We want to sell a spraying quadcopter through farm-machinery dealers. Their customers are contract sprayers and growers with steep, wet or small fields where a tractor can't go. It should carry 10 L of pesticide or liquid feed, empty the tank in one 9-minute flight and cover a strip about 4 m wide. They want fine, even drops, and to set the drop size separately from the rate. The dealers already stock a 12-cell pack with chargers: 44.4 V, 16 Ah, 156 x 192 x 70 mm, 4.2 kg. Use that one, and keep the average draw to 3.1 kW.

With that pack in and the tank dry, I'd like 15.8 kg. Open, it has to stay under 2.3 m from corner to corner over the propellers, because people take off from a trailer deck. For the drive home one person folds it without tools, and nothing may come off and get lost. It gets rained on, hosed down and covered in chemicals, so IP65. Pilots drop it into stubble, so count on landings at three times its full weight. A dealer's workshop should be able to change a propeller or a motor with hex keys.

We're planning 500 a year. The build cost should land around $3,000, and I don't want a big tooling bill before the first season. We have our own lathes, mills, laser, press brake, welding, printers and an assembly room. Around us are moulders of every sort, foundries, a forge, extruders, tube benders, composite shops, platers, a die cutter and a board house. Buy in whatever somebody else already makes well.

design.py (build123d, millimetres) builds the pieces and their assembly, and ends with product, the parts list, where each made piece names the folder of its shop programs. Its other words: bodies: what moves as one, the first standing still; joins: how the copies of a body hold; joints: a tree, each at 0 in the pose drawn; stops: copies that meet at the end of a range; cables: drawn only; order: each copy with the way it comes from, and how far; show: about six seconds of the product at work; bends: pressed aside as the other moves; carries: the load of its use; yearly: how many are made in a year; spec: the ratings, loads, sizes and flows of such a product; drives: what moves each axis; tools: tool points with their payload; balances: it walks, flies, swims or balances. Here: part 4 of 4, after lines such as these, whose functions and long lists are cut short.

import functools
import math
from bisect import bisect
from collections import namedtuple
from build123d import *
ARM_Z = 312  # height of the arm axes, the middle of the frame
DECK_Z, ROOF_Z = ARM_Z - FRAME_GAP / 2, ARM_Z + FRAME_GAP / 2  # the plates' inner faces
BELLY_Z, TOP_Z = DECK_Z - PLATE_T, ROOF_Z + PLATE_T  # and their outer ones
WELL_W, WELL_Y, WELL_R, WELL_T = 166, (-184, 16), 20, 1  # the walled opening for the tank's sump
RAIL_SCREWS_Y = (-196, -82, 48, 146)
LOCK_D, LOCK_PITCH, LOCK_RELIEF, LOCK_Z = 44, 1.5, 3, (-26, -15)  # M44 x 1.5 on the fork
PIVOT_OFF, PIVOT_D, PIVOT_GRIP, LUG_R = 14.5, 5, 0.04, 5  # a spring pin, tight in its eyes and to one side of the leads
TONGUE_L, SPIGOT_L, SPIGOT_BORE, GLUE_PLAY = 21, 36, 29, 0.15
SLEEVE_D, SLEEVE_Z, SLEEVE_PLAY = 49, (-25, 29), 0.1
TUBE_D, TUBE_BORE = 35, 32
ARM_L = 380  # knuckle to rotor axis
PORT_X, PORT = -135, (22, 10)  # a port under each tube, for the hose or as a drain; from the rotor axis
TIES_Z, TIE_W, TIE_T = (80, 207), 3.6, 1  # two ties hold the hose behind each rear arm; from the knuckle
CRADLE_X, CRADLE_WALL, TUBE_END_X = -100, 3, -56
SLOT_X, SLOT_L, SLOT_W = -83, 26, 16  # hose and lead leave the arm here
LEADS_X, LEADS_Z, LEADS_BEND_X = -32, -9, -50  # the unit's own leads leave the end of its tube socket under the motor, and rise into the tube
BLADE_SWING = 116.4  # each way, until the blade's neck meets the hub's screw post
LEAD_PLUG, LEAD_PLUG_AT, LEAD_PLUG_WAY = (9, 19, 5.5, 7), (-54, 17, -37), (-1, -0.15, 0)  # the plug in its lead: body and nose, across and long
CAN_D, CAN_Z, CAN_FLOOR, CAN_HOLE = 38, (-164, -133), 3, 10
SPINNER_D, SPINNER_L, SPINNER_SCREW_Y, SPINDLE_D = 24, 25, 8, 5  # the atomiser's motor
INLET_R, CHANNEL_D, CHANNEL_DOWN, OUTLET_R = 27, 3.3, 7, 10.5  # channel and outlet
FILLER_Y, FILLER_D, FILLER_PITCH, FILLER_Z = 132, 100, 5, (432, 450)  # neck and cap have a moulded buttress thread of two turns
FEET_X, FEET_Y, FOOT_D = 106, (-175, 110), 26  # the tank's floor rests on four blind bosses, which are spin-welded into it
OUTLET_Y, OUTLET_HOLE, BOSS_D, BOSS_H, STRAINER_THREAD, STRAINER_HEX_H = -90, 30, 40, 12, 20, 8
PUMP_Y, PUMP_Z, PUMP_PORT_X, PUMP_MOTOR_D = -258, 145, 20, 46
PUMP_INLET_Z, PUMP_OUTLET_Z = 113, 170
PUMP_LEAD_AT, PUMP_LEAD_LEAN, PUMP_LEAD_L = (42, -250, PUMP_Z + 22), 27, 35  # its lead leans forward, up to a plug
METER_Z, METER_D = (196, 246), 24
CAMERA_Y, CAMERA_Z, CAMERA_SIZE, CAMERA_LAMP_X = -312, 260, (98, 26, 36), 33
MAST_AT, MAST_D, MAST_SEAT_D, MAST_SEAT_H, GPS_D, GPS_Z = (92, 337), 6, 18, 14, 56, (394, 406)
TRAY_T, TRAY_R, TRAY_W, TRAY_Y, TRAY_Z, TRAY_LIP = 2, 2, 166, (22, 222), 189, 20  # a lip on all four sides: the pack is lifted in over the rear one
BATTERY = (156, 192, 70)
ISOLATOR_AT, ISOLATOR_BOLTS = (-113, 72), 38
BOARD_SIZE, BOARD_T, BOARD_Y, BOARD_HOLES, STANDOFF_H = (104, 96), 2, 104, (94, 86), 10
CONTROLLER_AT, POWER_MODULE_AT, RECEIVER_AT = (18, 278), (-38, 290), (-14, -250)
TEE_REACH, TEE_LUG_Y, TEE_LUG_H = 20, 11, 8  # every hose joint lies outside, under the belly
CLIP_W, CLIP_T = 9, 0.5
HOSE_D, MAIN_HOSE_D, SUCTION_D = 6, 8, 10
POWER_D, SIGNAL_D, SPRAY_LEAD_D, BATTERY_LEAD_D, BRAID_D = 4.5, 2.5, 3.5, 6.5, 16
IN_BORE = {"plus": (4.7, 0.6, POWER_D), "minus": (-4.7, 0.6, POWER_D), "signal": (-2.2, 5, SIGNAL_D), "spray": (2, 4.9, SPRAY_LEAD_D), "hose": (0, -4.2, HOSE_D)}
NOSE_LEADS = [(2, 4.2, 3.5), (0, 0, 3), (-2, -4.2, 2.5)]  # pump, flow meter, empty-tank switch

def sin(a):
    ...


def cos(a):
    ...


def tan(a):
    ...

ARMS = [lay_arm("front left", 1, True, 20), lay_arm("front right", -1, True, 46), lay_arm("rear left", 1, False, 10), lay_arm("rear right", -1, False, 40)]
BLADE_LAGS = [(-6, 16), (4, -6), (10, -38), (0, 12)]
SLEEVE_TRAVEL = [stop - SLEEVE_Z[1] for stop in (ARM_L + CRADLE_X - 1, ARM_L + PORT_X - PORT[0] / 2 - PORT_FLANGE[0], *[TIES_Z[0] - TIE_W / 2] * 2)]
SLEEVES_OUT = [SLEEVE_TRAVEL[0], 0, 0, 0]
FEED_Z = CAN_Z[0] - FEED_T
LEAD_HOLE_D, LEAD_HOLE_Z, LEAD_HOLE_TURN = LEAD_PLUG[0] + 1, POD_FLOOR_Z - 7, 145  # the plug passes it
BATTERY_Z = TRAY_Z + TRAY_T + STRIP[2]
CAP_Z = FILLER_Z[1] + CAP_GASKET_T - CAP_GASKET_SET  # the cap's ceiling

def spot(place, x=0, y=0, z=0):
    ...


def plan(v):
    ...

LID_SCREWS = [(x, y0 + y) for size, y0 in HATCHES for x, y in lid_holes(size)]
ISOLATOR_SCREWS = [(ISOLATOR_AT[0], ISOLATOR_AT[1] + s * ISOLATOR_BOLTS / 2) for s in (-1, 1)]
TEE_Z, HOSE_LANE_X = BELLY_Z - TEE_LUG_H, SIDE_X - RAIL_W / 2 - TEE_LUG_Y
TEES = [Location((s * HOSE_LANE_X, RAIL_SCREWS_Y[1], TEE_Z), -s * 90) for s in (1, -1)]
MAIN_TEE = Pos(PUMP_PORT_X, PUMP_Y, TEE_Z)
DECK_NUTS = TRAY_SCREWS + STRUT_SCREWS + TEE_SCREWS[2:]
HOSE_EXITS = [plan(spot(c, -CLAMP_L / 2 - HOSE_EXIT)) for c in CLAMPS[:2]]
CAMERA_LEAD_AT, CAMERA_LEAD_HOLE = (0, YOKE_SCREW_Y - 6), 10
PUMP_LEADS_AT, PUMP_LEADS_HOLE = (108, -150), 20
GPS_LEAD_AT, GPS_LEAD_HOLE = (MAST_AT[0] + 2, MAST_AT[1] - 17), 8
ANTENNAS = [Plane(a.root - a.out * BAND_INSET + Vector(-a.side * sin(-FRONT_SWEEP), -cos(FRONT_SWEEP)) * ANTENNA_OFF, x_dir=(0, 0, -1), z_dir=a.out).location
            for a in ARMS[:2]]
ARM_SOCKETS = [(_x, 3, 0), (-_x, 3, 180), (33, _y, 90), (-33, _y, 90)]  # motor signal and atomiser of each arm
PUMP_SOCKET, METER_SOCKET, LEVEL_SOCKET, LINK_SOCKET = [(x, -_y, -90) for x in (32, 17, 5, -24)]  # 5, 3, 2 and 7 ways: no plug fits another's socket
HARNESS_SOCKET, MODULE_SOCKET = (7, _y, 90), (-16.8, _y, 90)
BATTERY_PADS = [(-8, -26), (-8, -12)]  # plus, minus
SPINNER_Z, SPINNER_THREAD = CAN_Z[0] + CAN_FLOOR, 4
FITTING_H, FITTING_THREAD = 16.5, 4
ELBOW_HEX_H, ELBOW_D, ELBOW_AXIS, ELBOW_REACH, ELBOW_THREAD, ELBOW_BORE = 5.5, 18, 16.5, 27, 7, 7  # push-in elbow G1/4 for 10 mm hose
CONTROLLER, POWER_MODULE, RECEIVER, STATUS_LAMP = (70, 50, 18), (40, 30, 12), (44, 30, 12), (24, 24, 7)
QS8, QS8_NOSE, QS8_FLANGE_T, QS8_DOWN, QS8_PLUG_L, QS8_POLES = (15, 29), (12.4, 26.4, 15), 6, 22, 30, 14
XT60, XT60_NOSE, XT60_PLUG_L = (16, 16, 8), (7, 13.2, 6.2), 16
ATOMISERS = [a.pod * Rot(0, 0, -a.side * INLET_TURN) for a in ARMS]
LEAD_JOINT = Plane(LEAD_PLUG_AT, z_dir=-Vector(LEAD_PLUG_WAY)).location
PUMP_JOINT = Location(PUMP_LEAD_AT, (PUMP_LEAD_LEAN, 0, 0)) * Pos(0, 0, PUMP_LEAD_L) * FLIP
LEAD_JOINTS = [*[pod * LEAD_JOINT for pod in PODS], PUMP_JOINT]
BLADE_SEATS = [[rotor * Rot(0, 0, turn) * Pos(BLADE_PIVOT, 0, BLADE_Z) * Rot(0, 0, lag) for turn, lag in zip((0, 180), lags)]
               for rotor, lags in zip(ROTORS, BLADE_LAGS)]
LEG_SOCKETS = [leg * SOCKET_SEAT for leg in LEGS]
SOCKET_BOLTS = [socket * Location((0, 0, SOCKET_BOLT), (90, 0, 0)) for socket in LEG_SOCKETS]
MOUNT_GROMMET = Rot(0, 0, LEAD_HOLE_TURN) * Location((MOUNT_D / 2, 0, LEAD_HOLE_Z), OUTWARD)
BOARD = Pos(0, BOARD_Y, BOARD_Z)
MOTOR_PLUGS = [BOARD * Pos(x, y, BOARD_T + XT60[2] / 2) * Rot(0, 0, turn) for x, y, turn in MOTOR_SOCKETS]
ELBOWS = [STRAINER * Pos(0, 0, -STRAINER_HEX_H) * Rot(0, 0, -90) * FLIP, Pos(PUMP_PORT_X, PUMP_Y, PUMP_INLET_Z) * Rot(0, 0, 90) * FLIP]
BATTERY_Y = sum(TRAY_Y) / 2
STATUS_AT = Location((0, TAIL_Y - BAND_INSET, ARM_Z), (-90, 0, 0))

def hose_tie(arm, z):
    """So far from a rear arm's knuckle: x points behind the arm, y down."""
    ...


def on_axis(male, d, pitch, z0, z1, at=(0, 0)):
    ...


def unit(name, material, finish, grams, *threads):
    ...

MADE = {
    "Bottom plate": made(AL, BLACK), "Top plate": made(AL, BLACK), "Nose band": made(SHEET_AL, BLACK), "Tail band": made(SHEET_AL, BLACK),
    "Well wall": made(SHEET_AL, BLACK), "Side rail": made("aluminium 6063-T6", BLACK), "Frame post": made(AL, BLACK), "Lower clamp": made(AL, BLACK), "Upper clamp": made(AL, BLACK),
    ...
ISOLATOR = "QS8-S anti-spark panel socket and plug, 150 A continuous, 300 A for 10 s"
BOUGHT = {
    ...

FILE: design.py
    "Motor socket": unit("XT60 board socket and plug, 60 A", "PA6", "#e8b020 plastic", 4), "Motor plug": unit("XT60 board socket and plug, 60 A", "PA6", "#e8b020 plastic", 4),
    "Isolator socket": unit(ISOLATOR, "PA6", "black plastic", 30,
                            *[on_axis(False, 3, 0.5, 0, QS8_FLANGE_T, (0, y - ISOLATOR_AT[1])) for _, y in ISOLATOR_SCREWS]),
    "Isolator plug": unit(ISOLATOR, "PA6", "#e8a820 plastic", 26),
    "Battery": unit("lithium polymer pack 12S 44.4 V 16 Ah 25C, with thermistor and a protection board in its charging path", "ABS", "#202124 plastic", 4200),
    **{name: unit("hook-and-loop battery strap 20 x 600, with ring", "fabric", "black fabric", 14) for name in ("Battery strap", "Spare strap")},  # for flight both go round the pack
}


# ================================ Bodies and joints
def numbered(piece, first, last=None):
    return [f"{piece}-{k}" for k in range(first, (last or first) + 1)]


PER_ARM = {"Pod screw": 4, "Hub screw": 4, "Plate screw": 2, "Hanger screw": 4, "Stem screw": 3, "Feed screw": 2, "Hanger post": 4, "Hook bolt": 2, "Hook nut": 2,
           "Liner screw": 3}


def of(i, *pieces):
    """The copies of these pieces on arm i."""
    return [name for piece in pieces for name in numbered(piece, i * PER_ARM.get(piece, 1) + 1, (i + 1) * PER_ARM.get(piece, 1))]


FORKS = numbered("Front fork", 1, 2) + numbered("Rear fork", 1, 2)
BLADES = [numbered("Left blade" if a.spin > 0 else "Right blade", 1 + 2 * (not a.front), 2 + 2 * (not a.front)) for a in ARMS]
HOOK_PLATES, LINERS = numbered("Lower hook", 1, 2) + numbered("Arm hook", 1, 2), numbered("Hook liner", 1, 4)
BUNGS = numbered("Front bung", 1, 2) + numbered("Rear bung", 1, 2)
TIES = [[], [], numbered("Hose tie", 1, 2), numbered("Hose tie", 3, 4)]
PORT_GROMMETS = [[], ["Port grommet-1"], [], []]
BLADES_TRAIL = 60  # a front arm is folded with its blades trailing, so that they pass inside the rear atomiser and its hose
UNLOCKED = [SLEEVE_TRAVEL[0], 120, 45, 45]  # how far each sleeve is run back to fold its arm


def sleeve_at(i, travel):
    """The slide and the turn that bring sleeve i so far from locked: it turns as long as it is on its thread."""
    joint, engaged = f"{ARMS[i].name} sleeve", LOCK_Z[1] - SLEEVE_Z[0]
    return {f"{joint}.slide": travel - SLEEVES_OUT[i], f"{joint}.turn": (min(travel, engaged) - min(SLEEVES_OUT[i], engaged)) / LOCK_PITCH * 360}


CAMERA_PARTS = ["Camera head-1", "Camera lens-1", *numbered("Camera lamp", 1, 2)]
bodies = {"frame": [], "pump rotor": ["Pump rotor-1"], "camera": CAMERA_PARTS, "cap": ["Filler cap-1", "Cap gasket-1", "Breather-1"]}
joints = [
    {"name": "pump", "type": "hinge", "on": "frame", "moves": "pump rotor", "at": [0, PUMP_Y, PUMP_Z], "axis": [1, 0, 0]},
    {"name": "camera tilt", "type": "hinge", "on": "frame", "moves": "camera", "at": [0, CAMERA_Y, CAMERA_Z], "axis": [1, 0, 0], "range": [0, 90]},
    {"name": "filler cap", "type": "screw", "on": "frame", "moves": "cap", "at": [0, FILLER_Y, CAP_Z], "axis": [0, 0, 1], "pitch": FILLER_PITCH, "range": [0, 1080],
     "comes_out": True},
]
drives = [{"joint": "pump", "by": ["Pump-1", "Pump rotor-1"], "rated": 0.12, "peak": 0.3, "speed": 21000},
          {"joint": "camera tilt", "by": ["Camera yoke-1", "Camera head-1"], "rated": 0.08, "peak": 0.18, "speed": 60}]
# Every screw without a lock nut has medium thread lock; joins lists only those on the rotors
joins, stops, stowed = [], [], {}
for i, a in enumerate(ARMS):
    n, centre, up = a.name, list(a.pod.position), Plane(a.pod).z_dir
    bodies[f"{n} arm"] = of(i, "Tongue", "Arm tube", "Pod base", "Clamp cap", "Pod screw", "Key screw", "Pod lamp",
                            "Atomiser mount", "Ear plate", "Hanger screw", "Atomiser stem", "Stem screw", "Atomiser can", "Atomiser motor", "Feed plate", "Spindle seal",
                            "Feed screw", "Channel plug", "Inlet fitting",
                            "Mount grommet", "Mount ring", "Hanger post", "Stem nut", "Lead plug", "Lead socket", "Tube dowel") + TIES[i] + PORT_GROMMETS[i]
    bodies[f"{n} sleeve"] = of(i, "Locking sleeve", "Sleeve ring")
    bodies[f"{n} rotor"] = of(i, "Motor bell", "Rotor hub", "Hub screw", "Plate screw")
    bodies[f"{n} disc"] = of(i, "Atomiser spindle", "Atomiser disc", "Disc bush", "Disc cover", "Disc nut")
    # To fold an arm: the hub stands across it, the blades point along it, the sleeve is run back; the front blades are turned out of a rear arm's way
    across = (math.degrees(math.atan2(a.out.Y, a.out.X)) + 90 - a.blades) * a.spin % 360
    ready = {f"{n} rotor": round(across + BLADES_TRAIL * a.front, 1), f"{n} blade 1": -90 - BLADE_LAGS[i][0], f"{n} blade 2": 90 - BLADE_LAGS[i][1],
             **sleeve_at(i, UNLOCKED[i])}
    stowed |= ready
    if not a.front:
        ready[f"{ARMS[i - 2].name} rotor"] = stowed[f"{ARMS[i - 2].name} rotor"] - BLADES_TRAIL
    # A sleeve turns and slides on its arm's tube, braked by its O-ring, and folds with the arm; on the open arm its last 7 turns screw it onto the fork
    sleeve = {"type": "turn-slide", "range": [-SLEEVES_OUT[i], SLEEVE_TRAVEL[i] - SLEEVES_OUT[i]], "holds_by": of(i, "Sleeve ring", "Arm tube")}
    joints += [
        {"name": f"{n} fold", "type": "hinge", "on": "frame", "moves": f"{n} arm", "at": list(a.knuckle + a.fold_side * PIVOT_OFF), "axis": list(a.fold_axis),
         "range": [0, a.fold],
         "after": ready, "holds_by": of(i, "Knuckle pin", "Tongue") if SLEEVES_OUT[i] else [*of(i, "Locking sleeve"), FORKS[i]]},
        {"name": f"{n} sleeve", "on": f"{n} arm", "moves": f"{n} sleeve", "at": list(a.knuckle), "axis": list(a.out), **sleeve},
        {"name": f"{n} rotor", "type": "hinge", "on": f"{n} arm", "moves": f"{n} rotor", "at": centre, "axis": list(up * a.spin)},
        {"name": f"{n} disc", "type": "hinge", "on": f"{n} arm", "moves": f"{n} disc", "at": centre, "axis": list(up)},
    ]
    for k, seat in enumerate(BLADE_SEATS[i]):
        bodies[f"{n} blade {k + 1}"] = [BLADES[i][k]]
        swing = [round(s * BLADE_SWING - BLADE_LAGS[i][k], 1) for s in (-1, 1)]
        joints.append({"name": f"{n} blade {k + 1}", "type": "hinge", "on": f"{n} rotor", "moves": f"{n} blade {k + 1}", "at": list(seat.position), "axis": list(up),
                       "range": swing, "holds_by": [*of(i, "Rotor hub"), BLADES[i][k]]})
        stops += [{"joint": f"{n} blade {k + 1}", "at": end, "between": [BLADES[i][k], *of(i, "Rotor hub")]} for end in swing]
    stops += [{"joint": f"{n} fold", "at": 0, "between": [*of(i, "Tongue"), FORKS[i]]}, {"joint": f"{n} fold", "at": a.fold, "between": [*of(i, "Arm tube"), LINERS[i]]}]
    drives += [{"joint": f"{n} rotor", "by": of(i, "Pod base", "Motor bell"), "rated": 2.5, "peak": 5, "speed": 27000},
               {"joint": f"{n} disc", "by": of(i, "Atomiser motor", "Atomiser spindle"), "rated": 0.018, "peak": 0.035, "speed": 120000}]
    joins += [[*of(i, *pair), how] for *pair, how in (
        ("Tongue", "Arm tube", "glue"), ("Pod base", "Arm tube", "clamp"), ("Clamp cap", "Arm tube", "clamp"), ("Spindle seal", "Feed plate", "press"),
        ("Pod lamp", "Pod base", "glue"),  # the unit comes with it fitted
        ("Disc cover", "Atomiser disc", "weld"),  # ultrasonic, on the vanes
        ("Stem nut", "Atomiser stem", "glue"), ("Channel plug", "Feed plate", "glue"),  # thread lock, which also seals
        ("Atomiser disc", "Disc bush", "overmould"), ("Lead plug", "Lead socket", "press"), ("Tube dowel", "Tongue", "press"),
        ("Mount grommet", "Atomiser mount", "press"), ("Root dowel", "Lower clamp", "press"))]
    joins += [[BUNGS[i], FORKS[i], "press"]] + [[name, *of(i, "Arm tube"), "tie"] for name in TIES[i]]
    joins += [[name, *of(i, "Arm tube"), "glue"] for name in PORT_GROMMETS[i]]
    joins += [[name, *of(i, "Motor bell"), "glue"] for name in of(i, "Hub screw")]  # thread lock
    joins += [[*of(i, "Knuckle pin"), FORKS[i], "press"], [FORKS[i], *of(i, "Lower clamp"), "clamp"], [FORKS[i], *of(i, "Upper clamp"), "clamp"],
              *[[nut, f"Side rail-{i % 2 + 1}", "press"] for nut in of(i, "Hook nut")], [*of(i, "Skid foam"), f"Skid-{i // 2 + 1}", "press"],
              [*of(i, "Tank foot"), "Tank-1", "weld"],  # spin-welded
              [*of(i, "Tank pillar"), "Top plate-1", "glue"],  # sealant
              [*of(i, "Motor socket"), "Distribution board-1", "solder"],
              [*of(i, "Motor plug", "Motor socket"), "press"]]
joins += [[nut, "Bottom plate-1", "press"] for nut in numbered("Deck nut", 1, len(DECK_NUTS))] + [[nut, "Top plate-1", "press"] for nut in numbered("Lid nut", 1, len(LID_SCREWS))]
joins += [["Well wall-1", plate, "glue"] for plate in ("Bottom plate-1", "Top plate-1")]  # sealant
joins += [[plug, "Bottom plate-1", "press"] for plug in numbered("Drain", 1, 2) + numbered("Hose grommet", 1, 2)] + [["Breather-1", "Filler cap-1", "press"]]
joins += [[strip, "Battery tray-1", "glue"] for strip in numbered("Battery strip", 1, 2)] + [["Filler basket-1", "Tank-1", "rests"]]
joins += [[module, "Bottom plate-1", "glue"] for module in ("Flight controller-1", "Power module-1", "Receiver-1")]  # adhesive foam pads
joins += [["Mast-1", seat, "glue"] for seat in numbered("Mast seat", 1, 2)]  # thread lock
joins += [["Satellite antenna-1", "Mast seat-2", "glue"], ["Status lamp-1", "Tail band-1", "glue"],
          ["Outlet boss-1", "Tank-1", "weld"],  # spin-welded
          ["Belly grommet-1", "Bottom plate-1", "press"], ["Roof grommet-1", "Top plate-1", "press"], ["Cap gasket-1", "Filler cap-1", "press"],
          ["Battery strap-1", "Battery-1", "tie"], ["Battery strap-1", "Battery tray-1", "tie"], ["Spare strap-1", "Battery tray-1", "tie"],  # hook and loop
          ["Isolator plug-1", "Isolator socket-1", "press"]]


# ================================ Order of assembly
ABOVE, BELOW, AHEAD, BEHIND = Vector(0, 0, 1), Vector(0, 0, -1), Vector(0, -1, 0), Vector(0, 1, 0)


def put(names, way=None, travel=60, **more):
    return {"put": [names] if isinstance(names, str) else names, **({"from": list(way), "travel": travel} if way else {}), **more}


def group(name, steps, way, travel):
    """Built aside, then brought in as one."""
    return [{"group": name, "steps": steps}, put(f"@{name}", way, travel)]


def axis_of(place):
    return Plane(place).z_dir


def coupling_steps(k, way):
    return group(f"coupling {k + 1}", [put(of(k, "Lead socket")), put(of(k, "Lead plug"), axis_of(LEAD_JOINTS[k]), 10)], way, 20)


def arm_steps(i):
    a = ARMS[i]
    up, down = axis_of(a.pod), -axis_of(a.pod)
    arm = [put(FORKS[i]), put(of(i, "Tongue"), a.out), put(of(i, "Knuckle pin"), a.fold_axis), put(of(i, "Arm tube"), a.out), put(of(i, "Tube dowel"), BELOW, 20),
           *group(f"{a.name} lock", [put(of(i, "Locking sleeve")), put(of(i, "Sleeve ring"), in_place="threaded")], a.out, ARM_L),
           put(of(i, "Pod base", "Motor bell", "Pod lamp"), a.out, 100), put(of(i, "Clamp cap"), up), put(of(i, "Pod screw"), up),
           put(of(i, "Key screw"), ABOVE), put(BUNGS[i], -a.out, 20), *[put(tie, in_place="tied") for tie in TIES[i]],
           *[put(grommet, BELOW, 20) for grommet in PORT_GROMMETS[i]]]
    disc = [put(of(i, "Disc bush")), put(of(i, "Atomiser disc"), up), put(of(i, "Disc cover"), up)]
    feed = [put(of(i, "Feed plate")), put(of(i, "Spindle seal"), up), put(of(i, "Channel plug"), -Plane(ATOMISERS[i]).x_dir), put(of(i, "Inlet fitting"), up)]
    atomiser = [put(of(i, "Atomiser can")), put(of(i, "Atomiser motor", "Atomiser spindle"), up, 70), *group(f"{a.name} feed", feed, down, 70),
                put(of(i, "Feed screw"), down),
                put(of(i, "Atomiser stem"), up), put(of(i, "Stem screw"), up, 120), put(of(i, "Ear plate"), up), put(of(i, "Atomiser mount"), up),
                put(of(i, "Stem nut"), up), put(of(i, "Mount grommet"), axis_of(a.pod * MOUNT_GROMMET), 10), put(of(i, "Mount ring", "Hanger post"), up)]
    last = [*group(f"{a.name} atomiser", atomiser, down, 40), put(of(i, "Hanger screw"), down), *coupling_steps(i, down),
            *group(f"{a.name} spray disc", disc, down, 40), put(of(i, "Disc nut"), down, 30),
            put(of(i, "Rotor hub", "Plate screw") + BLADES[i], up), put(of(i, "Hub screw"), up)]
    return group(f"{a.name} arm unit", arm, ABOVE, 260), last


def skid_steps(k):
    legs = (2 * k, 2 * k + 1)
    steps = [put(f"Skid-{k + 1}"), *[put(of(j, "Skid foam"), along=f"Skid-{k + 1}") for j in legs]]
    for j in legs:
        steps += [put(of(j, "Leg socket"), -axis_of(LEG_SOCKETS[j])), put(of(j, "Socket bolt"), axis_of(SOCKET_BOLTS[j])), put(of(j, "Socket nut"), -axis_of(SOCKET_BOLTS[j]))]
    return group(f"skid {k + 1}", steps, BELOW, 150)


def hook_steps(i):
    out, face = Vector(ARMS[i].side, 0, 0), BEHIND if ARMS[i].front else AHEAD
    return [*group(f"{ARMS[i].name} hook", [put(HOOK_PLATES[i]), put(LINERS[i], face), put(of(i, "Liner screw"), face)], out, 60), put(of(i, "Hook bolt"), out)]


def rail_steps(k):
    nuts = of(k, "Hook nut") + of(k + 2, "Hook nut")
    return group(f"rail {k + 1}", [put(f"Side rail-{k + 1}"), put(nuts, Vector(-ARMS[k].side, 0, 0), 20)], ABOVE, 60)


def elbow(k):
    return [f"Elbow-{k}", f"Elbow collar-{k}"]


nose = [put("Nose band-1"), *[step for k in (0, 1) for step in (put([f"Antenna base-{k + 1}", f"Antenna whip-{k + 1}"], ARMS[k].out),
                                                                put(f"Antenna nut-{k + 1}", -ARMS[k].out, 20))]]
board = [put("Distribution board-1"), put(numbered("Motor socket", 1, 4), ABOVE)]
roof = [put("Top plate-1"), put(numbered("Lid nut", 1, len(LID_SCREWS)), ABOVE), put("Mast seat-1", ABOVE), put("Mast screw-1", BELOW), put("Roof grommet-1", ABOVE),
        put(numbered("Tank pillar", 1, 4), BELOW)]
tank = [put("Tank-1"), put(numbered("Tank foot", 1, 4), BELOW), put(numbered("Tank insert", 1, 4), BELOW), put("Outlet boss-1", BELOW), put("Strainer-1", BELOW, 80),
        put(elbow(1), BELOW)]

order = [
    put("Bottom plate-1"), put(numbered("Deck nut", 1, len(DECK_NUTS)), ABOVE), put(["Belly grommet-1", *numbered("Hose grommet", 1, 2)], BELOW),
    put(numbered("Drain", 1, 2), ABOVE),
    put(numbered("Lower clamp", 1, 4) + numbered("Frame post", 1, 4) + numbered("Board standoff", 1, 4), ABOVE), *rail_steps(0), *rail_steps(1),
    put("Isolator socket-1", ABOVE),
    put(numbered("Belly screw", 1, 18) + numbered("Post screw", 1, 4) + numbered("Board screw", 1, 4) + numbered("Isolator screw", 1, 2), BELOW),
    put(["Main tee-1", *numbered("Branch tee", 1, 2), *numbered("Hose clip", 1, 4)], BELOW), put(numbered("Tee screw", 1, 3) + numbered("Clip screw", 1, 4), BELOW),
    put(numbered("Root dowel", 1, 4), ABOVE),
    put(["Camera yoke-1", *CAMERA_PARTS], BELOW), put(numbered("Yoke screw", 1, 2), ABOVE),
    *group("nose", nose, ABOVE, 180), *group("tail", [put("Tail band-1"), put("Status lamp-1", BEHIND)], ABOVE, 80),
    *[step for i in range(4) for step in arm_steps(i)[0]], put(numbered("Upper clamp", 1, 4) + numbered("Leg block", 1, 4), ABOVE), put(numbered("Clamp bolt", 1, 8), ABOVE),
    *group("board", board, ABOVE, 80), put(numbered("Board screw", 5, 8) + ["Flight controller-1", "Power module-1", "Receiver-1"], ABOVE),
    *[put(of(i, "Motor plug"), Vector(a.side, 0, 0), 20) for i, a in enumerate(ARMS)],
    *group("roof", roof, ABOVE, 120), put(numbered("Roof screw", 1, 24) + numbered("Post screw", 5, 8), ABOVE), put("Well wall-1", ABOVE),
    *[step for i in range(4) for step in hook_steps(i)], *skid_steps(0), *skid_steps(1), put(numbered("Leg screw", 1, 8), ABOVE, 80),
    put([*numbered("Hatch gasket", 1, 2), "Board gasket-1"], ABOVE), put([*numbered("Hatch lid", 1, 2), "Board lid-1"], ABOVE),
    put(numbered("Lid screw", 1, len(LID_SCREWS)), ABOVE),
    put("Mast-1", ABOVE), put("Mast seat-2", ABOVE), put("Satellite antenna-1", ABOVE),
    put("Pump plate-1", BELOW), put(numbered("Strut screw", 1, 3), BELOW, 200),
    *group("pump", [put(["Pump-1", "Pump rotor-1"]), put("Outlet fitting-1", ABOVE)], BEHIND, 80), put("Flow meter-1", BEHIND, 80),
    put(numbered("Pump screw", 1, 8), AHEAD), put(elbow(2), BELOW), *coupling_steps(4, (1, 0, 0)),
    *group("tank", tank, ABOVE, 280), put(numbered("Tank screw", 1, 4), BELOW, 100),
    put("Filler basket-1", ABOVE, 70), *group("filler", [put("Filler cap-1"), put("Cap gasket-1", BELOW), put("Breather-1", ABOVE)], ABOVE, 50),
    *[step for i in range(4) for step in arm_steps(i)[1]],
    put("Battery tray-1", BELOW, 120), put(numbered("Tray screw", 1, 4), BELOW, 120), put(numbered("Battery strip", 1, 2), ABOVE, 20),
    put("Spare strap-1", in_place="wound"), put("Battery-1", path=[[0, 0, TRAY_Z + TRAY_LIP + 2 - BATTERY_Z], [0, 400, 0]]),
    put("Battery strap-1", in_place="wound"), put("Isolator plug-1", BELOW, 30),
]


# ================================ Cables and hoses
def lead(d, finish, *runs, radius=0):
    """A cable of straights and arcs. Each run is a body and the corners that the cable turns on it."""
    corners = [(body, Vector(point)) for body, points in runs for point in points]
    legs = [b - a for (_, a), (_, b) in zip(corners, corners[1:])]
    needs = [0, *[max(radius, 3.3 * d) * tan(a.get_angle(b) / 2) for a, b in zip(legs, legs[1:])], 0]
    through = [[corners[0][0], corners[0][1], legs[0]]]
    for k, (body, corner) in enumerate(corners[1:-1], 1):
        reach = needs[k] * min(1, *[0.98 * legs[j].length / max(needs[j] + needs[j + 1], 0.01) for j in (k - 1, k)])
        through += [[body, corner - legs[k - 1].normalized() * reach, legs[k - 1]]] if reach > 0.3 else []
        through += [[body, corner + legs[k].normalized() * reach, legs[k]]]
    through += [[corners[-1][0], corners[-1][1], legs[-1]]]
    return {"d": d, "finish": finish, "through": [[body, [round(v, 2) for v in at], [round(v, 3) for v in way.normalized()]] for body, at, way in through]}


def hung(cable, body, start, corner):
    """The cable with a free bow before it, which leaves start toward corner and joins it from there."""
    end = Vector(cable["through"][0][1])
    bow = [(start * (1 - t) ** 2 + corner * 2 * t * (1 - t) + end * t * t, (corner - start) * (1 - t) + (end - corner) * t) for t in (0, 0.25, 0.5, 0.75)]
    return {**cable, "through": [[body, [round(v, 2) for v in at], [round(v, 3) for v in way.normalized()]] for at, way in bow] + cable["through"]}


def in_frame(d, finish, *points, radius=0):
    return lead(d, finish, ("frame", points), radius=radius)


def beside(points, right, up):
    """A path that keeps to the right of and above the one given."""
    points = [Vector(p) for p in points]
    sides = [(b - a).cross(ABOVE).normalized() for a, b in zip(points, points[1:])]
    return [p + (m + n) * right / (1 + m.dot(n)) + ABOVE * up for p, m, n in zip(points, [sides[0], *sides], [*sides, sides[-1]])]


def mouth(socket, out=0):
    x, y, heading = socket
    return spot(BOARD * Pos(x, y, BOARD_T + 3) * Rot(0, 0, heading), out)


RED, SHEATH, HOSE = "red rubber", "black rubber", "#e9e7dc plastic"
LANE_X, LANE_Z, FOLD_FREE = 93, (299, 306, 324), 18  # the channels beside the well; a cable is free so far each side of a fold
HOSE_BOWS_Z = (-96, -110)  # a front and a rear hose leave their atomisers toward these heights, and sweep in to their arms
COIL_X, COIL_STEP, COIL_R = -168, 20, 14  # the bundle makes two loose turns in each tube, and pays out 35 mm as the arm folds


def coil(right, up):
    start = math.degrees(math.atan2(up, right))
    turns = [(COIL_R * cos(start + 90 * k), COIL_R * sin(start + 90 * k)) for k in range(1, 8)]
    return [(COIL_X - k * COIL_STEP, y, z) for k, (y, z) in enumerate([(right, up), *turns, (right, up)])]


def arm_cables(i):
    a, body, side_tee = ARMS[i], f"{ARMS[i].name} arm", TEES[i % 2].position
    inner = a.knuckle - a.out * FOLD_FREE
    plug, socket = spot(MOTOR_PLUGS[i], XT60_PLUG_L), mouth(ARM_SOCKETS[i]) - ABOVE * 5

    def on_axis_at(x):
        return a.root + a.out * (a.side * x - a.root.X) / a.out.X

    def pod(*points):
        return [spot(a.pod, *p) for p in points]

    def tube(*points):
        return [spot(a.tube, *p) for p in points]

    def from_unit(y, z):
        return pod((LEADS_X, y, LEADS_Z), (LEADS_BEND_X, y, LEADS_Z), (CRADLE_X, y, z))

    def run(finish, key, outer, frame, *beyond, radius=0):
        right, up, d = IN_BORE[key]
        return lead(d, finish, (body, [*outer, *tube(*coil(right, up), (FOLD_FREE - ARM_L, right, up))]), ("frame", [*beside([inner, *frame], right, up), *beyond]), radius=radius)

    lane, inlet, bow = a.side * LANE_X, *[spot(ATOMISERS[i], -INLET_R, 0, z) for z in (CAN_Z[0] + FITTING_H, HOSE_BOWS_Z[not a.front])]
    power = [on_axis_at(LANE_X), (lane, plug.Y, plug.Z + 1), plug - ABOVE * 0.6]
    if a.front:  # the hose runs inside the tube, where the sleeve passes over it, and unbroken to its tee
        signal = [on_axis_at(LANE_X), (lane, socket.Y, ARM_Z), (a.side * 66, socket.Y, socket.Z), socket]
        sag = BELLY_Z - 4 * HOSE_D
        way_in = spot(a.tube, SLOT_X - 4, -3.5, -8) if SLEEVES_OUT[i] else spot(a.tube, PORT_X - 18, 2.5, -5)  # by the clamp's slot if the sleeve covers the port
        hose = run(HOSE, "hose", [way_in + (bow - way_in).normalized() * 30, way_in], [(*HOSE_EXITS[i], ARM_Z)], (*HOSE_EXITS[i], sag),
                   (side_tee.X, FEET_Y[0] - 15, sag), side_tee + AHEAD * (TEE_REACH + 30), side_tee + AHEAD * 8)
    else:  # it is tied behind the tube, and hangs slack under the knuckle
        signal = [on_axis_at(78), (a.side * 52, socket.Y + 22, ARM_Z), (socket.X, socket.Y + 22, socket.Z + 2), socket]
        tied, clipped = [spot(hose_tie(a, z), (TUBE_D + HOSE_D) / 2) for z in (TIES_Z[1] + 10, TIES_Z[0] - 18)], BELLY_Z - HOSE_D / 2 - CLIP_T - 0.1
        hose = lead(HOSE_D, HOSE, (body, [tied[0] + (bow - tied[0]).normalized() * 40, *tied]),
                    ("frame", [spot(hose_tie(a, 15), TUBE_D / 2, 50), (side_tee.X, RAIL_SCREWS_Y[3] + 24, clipped), (side_tee.X, RAIL_SCREWS_Y[2] - 20, clipped),
                               side_tee + BEHIND * (TEE_REACH + 20), side_tee + BEHIND * 8]), radius=30)
    hole = Vector(cos(LEAD_HOLE_TURN), sin(LEAD_HOLE_TURN))
    return [
        *[run(finish, key, from_unit(s * 8, 0.6), power) for finish, key, s in ((RED, "plus", 1), (SHEATH, "minus", -1))],
        run(SHEATH, "signal", from_unit(*IN_BORE["signal"][:2]), signal),
        run(SHEATH, "spray", pod(spot(LEAD_JOINT, z=-LEAD_PLUG[1]), spot(LEAD_JOINT, z=-LEAD_PLUG[1] - 9), (-88, 3.5, -20), (-98, 2, 4.9)), signal),
        lead(SPRAY_LEAD_D, SHEATH, (body, pod((0, 0, SPINNER_Z + SPINNER_L), (*plan(hole * -3), LEAD_HOLE_Z + 2), (*plan(hole * 14), LEAD_HOLE_Z),
                                              (*plan(hole * 32), LEAD_HOLE_Z), spot(LEAD_JOINT, z=LEAD_PLUG[1])))),
        hung(hose, body, inlet, bow),
        # A braided sleeve keeps the loom off the knuckle's edges, and feeds it back into the tube as the arm opens
        lead(BRAID_D, "black fabric", (body, tube((TONGUE_L + SPIGOT_L - ARM_L, 0, 0), (FOLD_FREE - ARM_L, 0, 0))), ("frame", [inner, a.root])),
    ]


def feed_hose(k):
    """From the main tee, round the sump to the tee of one side."""
    s, end = 1 - 2 * k, spot(TEES[k], 0, -8)
    near, far = s * (PUMP_PORT_X + 2 * TEE_REACH + 2), s * (WELL_W / 2 + 3)
    return in_frame(HOSE_D, HOSE, spot(MAIN_TEE, s * 8), *[(x, y, TEE_Z) for x, y in ((near, PUMP_Y), (near, WELL_Y[0] - 18), (far, WELL_Y[0] + 8), (far, end.Y))], end)


def nose_lead(socket, k, *outside):
    """From the board's front edge, down the left channel and out through the belly."""
    right, back, d = NOSE_LEADS[k]
    x, drop, z = PUMP_LEADS_AT[0] + right, PUMP_LEADS_AT[1] + back, LANE_Z[1]
    turn, lane = mouth(socket, 12.5 + 4.5 * k), 121 - 4.5 * k
    return in_frame(d, SHEATH, mouth(socket), turn, (lane, turn.Y, z), (lane, drop + 45, z + 4 * k), (x, drop, z + 4 * k), (x, drop, BELLY_Z - 16), *outside)


def battery_leads(finish, pad, s):
    """The pack's leads leave its rear face and pass outside the tray, so that they come away with it."""
    x, y, top, z = ISOLATOR_AT[0], ISOLATOR_AT[1] + s * QS8_POLES / 2, ROOF_Z - BATTERY_LEAD_D / 2 - 1, 214 + 4 * s
    land, start = spot(BOARD, *pad, BOARD_T), Vector(-60, BATTERY_Y + BATTERY[1] / 2, z + 12)
    return [in_frame(BATTERY_LEAD_D, finish, start, start + BEHIND * 24, (x, start.Y + 24, start.Z), (x, y, z), (x, y, DECK_Z - QS8_DOWN - QS8_PLUG_L)),
            in_frame(BATTERY_LEAD_D, finish, (x, y, DECK_Z + QS8_FLANGE_T), (x, y, top), (land.X, land.Y, top), land)]


def aerial_lead(k):
    face = Vector(RECEIVER_AT[0] + ARMS[k].side * RECEIVER[0] / 2, RECEIVER_AT[1] - 5, DECK_Z + 7)
    return in_frame(1.8, SHEATH, spot(ANTENNAS[k], z=-7), spot(ANTENNAS[k], z=-12), (ARMS[k].side * 80, -282, face.Z), face + Vector(ARMS[k].side * 12, 0, 0), face)


_low, _, _high = LANE_Z
_controller, _receiver = Vector(*CONTROLLER_AT, DECK_Z + CONTROLLER[2]), Vector(*RECEIVER_AT, DECK_Z + RECEIVER[2])
_module, _link = Vector(*POWER_MODULE_AT, DECK_Z + POWER_MODULE[2]), mouth(LINK_SOCKET, 14)
_suction = [spot(ELBOWS[k], x, 0, ELBOW_AXIS) for k, x in ((0, 8), (0, 52), (1, 52), (1, 8))]

# Supply rails
#   44.4 V (50.4 full), 85 A at take-off, 70 A on average, 260 A for 10 s: battery (400 A) - QS8-S isolator (300 A for 10 s), which is also the stop -
#   8 AWG silicone leads (50 K warmer after such a burst) - distribution board (260 A)
#     power units, 4 x 20 A, 63 A for 10 s: XT60 (60 A without end) - the unit's 12 AWG leads - its 80 A driver, which feeds its motor and its lamp; no brakes, no encoders
#     atomisers, 4 x 1.4 A, fuses F5 to F8: arm socket - three-core lead - plug under the pod - driver in the motor
#     pump, 1.4 A, fuse F1: three-core lead - driver in the motor
#   For flight, 5 V 3 A and 12 V 1 A: power module, alone on fuse F2 - flight controller - satellite antenna, status lamp, and through the harness flow meter and receiver
#   For lights, 12 V 1 A: 100 V converter on the board, fuse F3 - camera with lamps and tilt servo (F4, own cores of the link lead)
# Signals: the harness brings the controller's six pulse outputs to the board, and takes back flow pulses, the empty-tank switch, the receiver's serial lines
#   and the pack's voltage, at 1 to 21: the controller warns at 43.2 V and lands at 42 V
# Spraying: a tank in 7 to 9 minutes is 1.1 to 1.4 l/min. By the flow meter the controller keeps the discs within their rated torque:
#   20000 rpm up to 0.45 l/min, 13500 rpm at 1.2 l/min, 10000 rpm at 1.8 l/min
cables = [
    *[cable for i in range(4) for cable in arm_cables(i)],
    *battery_leads(RED, BATTERY_PADS[0], -1), *battery_leads(SHEATH, BATTERY_PADS[1], 1),
    nose_lead(PUMP_SOCKET, 0, (104, -176, 246), (60, -240, 252), spot(PUMP_JOINT, z=-LEAD_PLUG[1] - 28), spot(PUMP_JOINT, z=-LEAD_PLUG[1])),
    in_frame(NOSE_LEADS[0][2], SHEATH, spot(PUMP_JOINT, z=LEAD_PLUG[1]), PUMP_LEAD_AT),
    nose_lead(METER_SOCKET, 1, (98, -176, 232), (62, PUMP_Y, 221), (PUMP_PORT_X + METER_D / 2, PUMP_Y, 221)),
    nose_lead(LEVEL_SOCKET, 2, (96, -140, 215), (44, OUTLET_Y, 174), (15, OUTLET_Y, 174)),
    in_frame(3.5, SHEATH, mouth(LINK_SOCKET), _link, (-60, _link.Y, _high), (-LANE_X + 3, _link.Y - 4, _high), (-LANE_X + 3, -190, _high), (-54, -222, _high),
             (_receiver.X - 8, _receiver.Y, _high), _receiver - Vector(8, 0, 0)),
    in_frame(3, SHEATH, _receiver + Vector(14, 0, 0), (_receiver.X + 14, _receiver.Y, _high), (*CAMERA_LEAD_AT, _high), (*CAMERA_LEAD_AT, BELLY_Z)),
    aerial_lead(0), aerial_lead(1),
    in_frame(5, SHEATH, mouth(HARNESS_SOCKET), mouth(HARNESS_SOCKET, 22), (_controller.X, 220, _high + 4), (_controller.X, _controller.Y - 12, _high + 4), _controller - Vector(0, 12, 0)),
    in_frame(3, SHEATH, mouth(MODULE_SOCKET), mouth(MODULE_SOCKET, 14), (-24, 190, 316), (_module.X, 255, _low), (_module.X, _module.Y - POWER_MODULE[1] / 2, _low)),
    in_frame(3, SHEATH, _module, (_module.X, _module.Y, _high), (_controller.X - 25, _controller.Y + 12, _high), _controller + Vector(-25, 12, 0)),
    in_frame(3, SHEATH, (*GPS_LEAD_AT, GPS_Z[0]), (GPS_LEAD_AT[0] - 4, GPS_LEAD_AT[1] - 5, 372), (*GPS_LEAD_AT, TOP_Z + 10), (*GPS_LEAD_AT, _high - 3),
             (_controller.X + 25, _controller.Y + 12, _high), _controller + Vector(25, 12, 0)),
    in_frame(3, SHEATH, STATUS_AT.position, STATUS_AT.position - Vector(0, 20, 0), (0, _controller.Y + 40, _low + 3), (0, _controller.Y + CONTROLLER[1] / 2, _low + 3)),
    # Liquid: filler basket - tank - strainer - pump - flow meter - main tee - left and right tee - an atomiser on each arm
    in_frame(SUCTION_D, SHEATH, *_suction, radius=50),
    *[in_frame(MAIN_HOSE_D, SHEATH, (PUMP_PORT_X, PUMP_Y, z0), (PUMP_PORT_X, PUMP_Y, z1)) for z0, z1 in ((PUMP_OUTLET_Z + 3, METER_Z[0] + 10), (METER_Z[1] - 10, TEE_Z - 6))],
    feed_hose(0), feed_hose(1),
]


def each(joint, value):
    return {f"{a.name} {joint}": value(a) if callable(value) else value for a in ARMS}


def running(share):
    return {**each("rotor", lambda a: 720 * share + stowed[f"{a.name} rotor"]), **each("disc", 1080 * share), "pump": 720 * share}


product = {
    "name": "10 L agricultural spraying quadcopter",
    "yearly": 500,
    "pieces": {**{name: {"folder": name.lower().replace(" ", "_"), **entry} for name, entry in MADE.items()}, **BOUGHT},
    "bodies": bodies,
    "joins": joins,
    "joints": joints,
    "stops": stops,
    "bends": [[LINERS[i], *of(i, "Arm tube")] for i in range(4)],
    "drives": drives,
    "tools": [{"on": "Tank-1", "at": [0, 0, ARM_Z], "payload_kg": 10}],
    "balances": True,
    "cables": cables,
    "order": order,
    "show": [
        {"move": {**sleeve_at(0, 0), **{f"{a.name} blade {k}": -lag for a, lags in zip(ARMS, BLADE_LAGS) for k, lag in enumerate(lags, 1)}}, "seconds": 0.6},
        {"move": {**running(1), "camera tilt": 60}, "seconds": 1.2, "steady": True},
        {"move": {**running(2), "camera tilt": 0}, "seconds": 1.2, "steady": True},
        {"move": {joint: value for joint, value in stowed.items() if "rotor" not in joint}, "seconds": 0.6},
        {"move": {f"{a.name} fold": a.fold for a in ARMS[:2]}, "seconds": 0.9},
        {"move": {f"{a.name} rotor": running(2)[f"{a.name} rotor"] - BLADES_TRAIL for a in ARMS[:2]}, "seconds": 0.4},
        {"move": {f"{a.name} fold": a.fold for a in ARMS[2:]}, "seconds": 0.9},
    ],
    "carries": [{"on": ["Tank-1"], "newtons": 100}],
    "spec": {"grams": 15800, "volts": 44.4, "watts": 3100, "ip": 65, "run_hours": 0.15,
             "flows": [{"of": "water", "bar": 0, "in": [0, FILLER_Y, FILLER_Z[0]], "out": list(spot(ELBOWS[0], 12, 0, ELBOW_AXIS)), "bore": 5},
                       *[{"of": "water", "bar": 3.5, "in": list(spot(head, -INLET_R, 0, CAN_Z[0] + FITTING_H)), "out": list(spot(head, -OUTLET_R, 0, FEED_Z + 0.5)),
                          "bore": 1.2} for head in ATOMISERS]],
             "loads": [{"on": f"Rotor hub-{k}", "newtons": 150, "way": [0, 0, 1]} for k in (2, 3)]},  # a rotor's full thrust
}
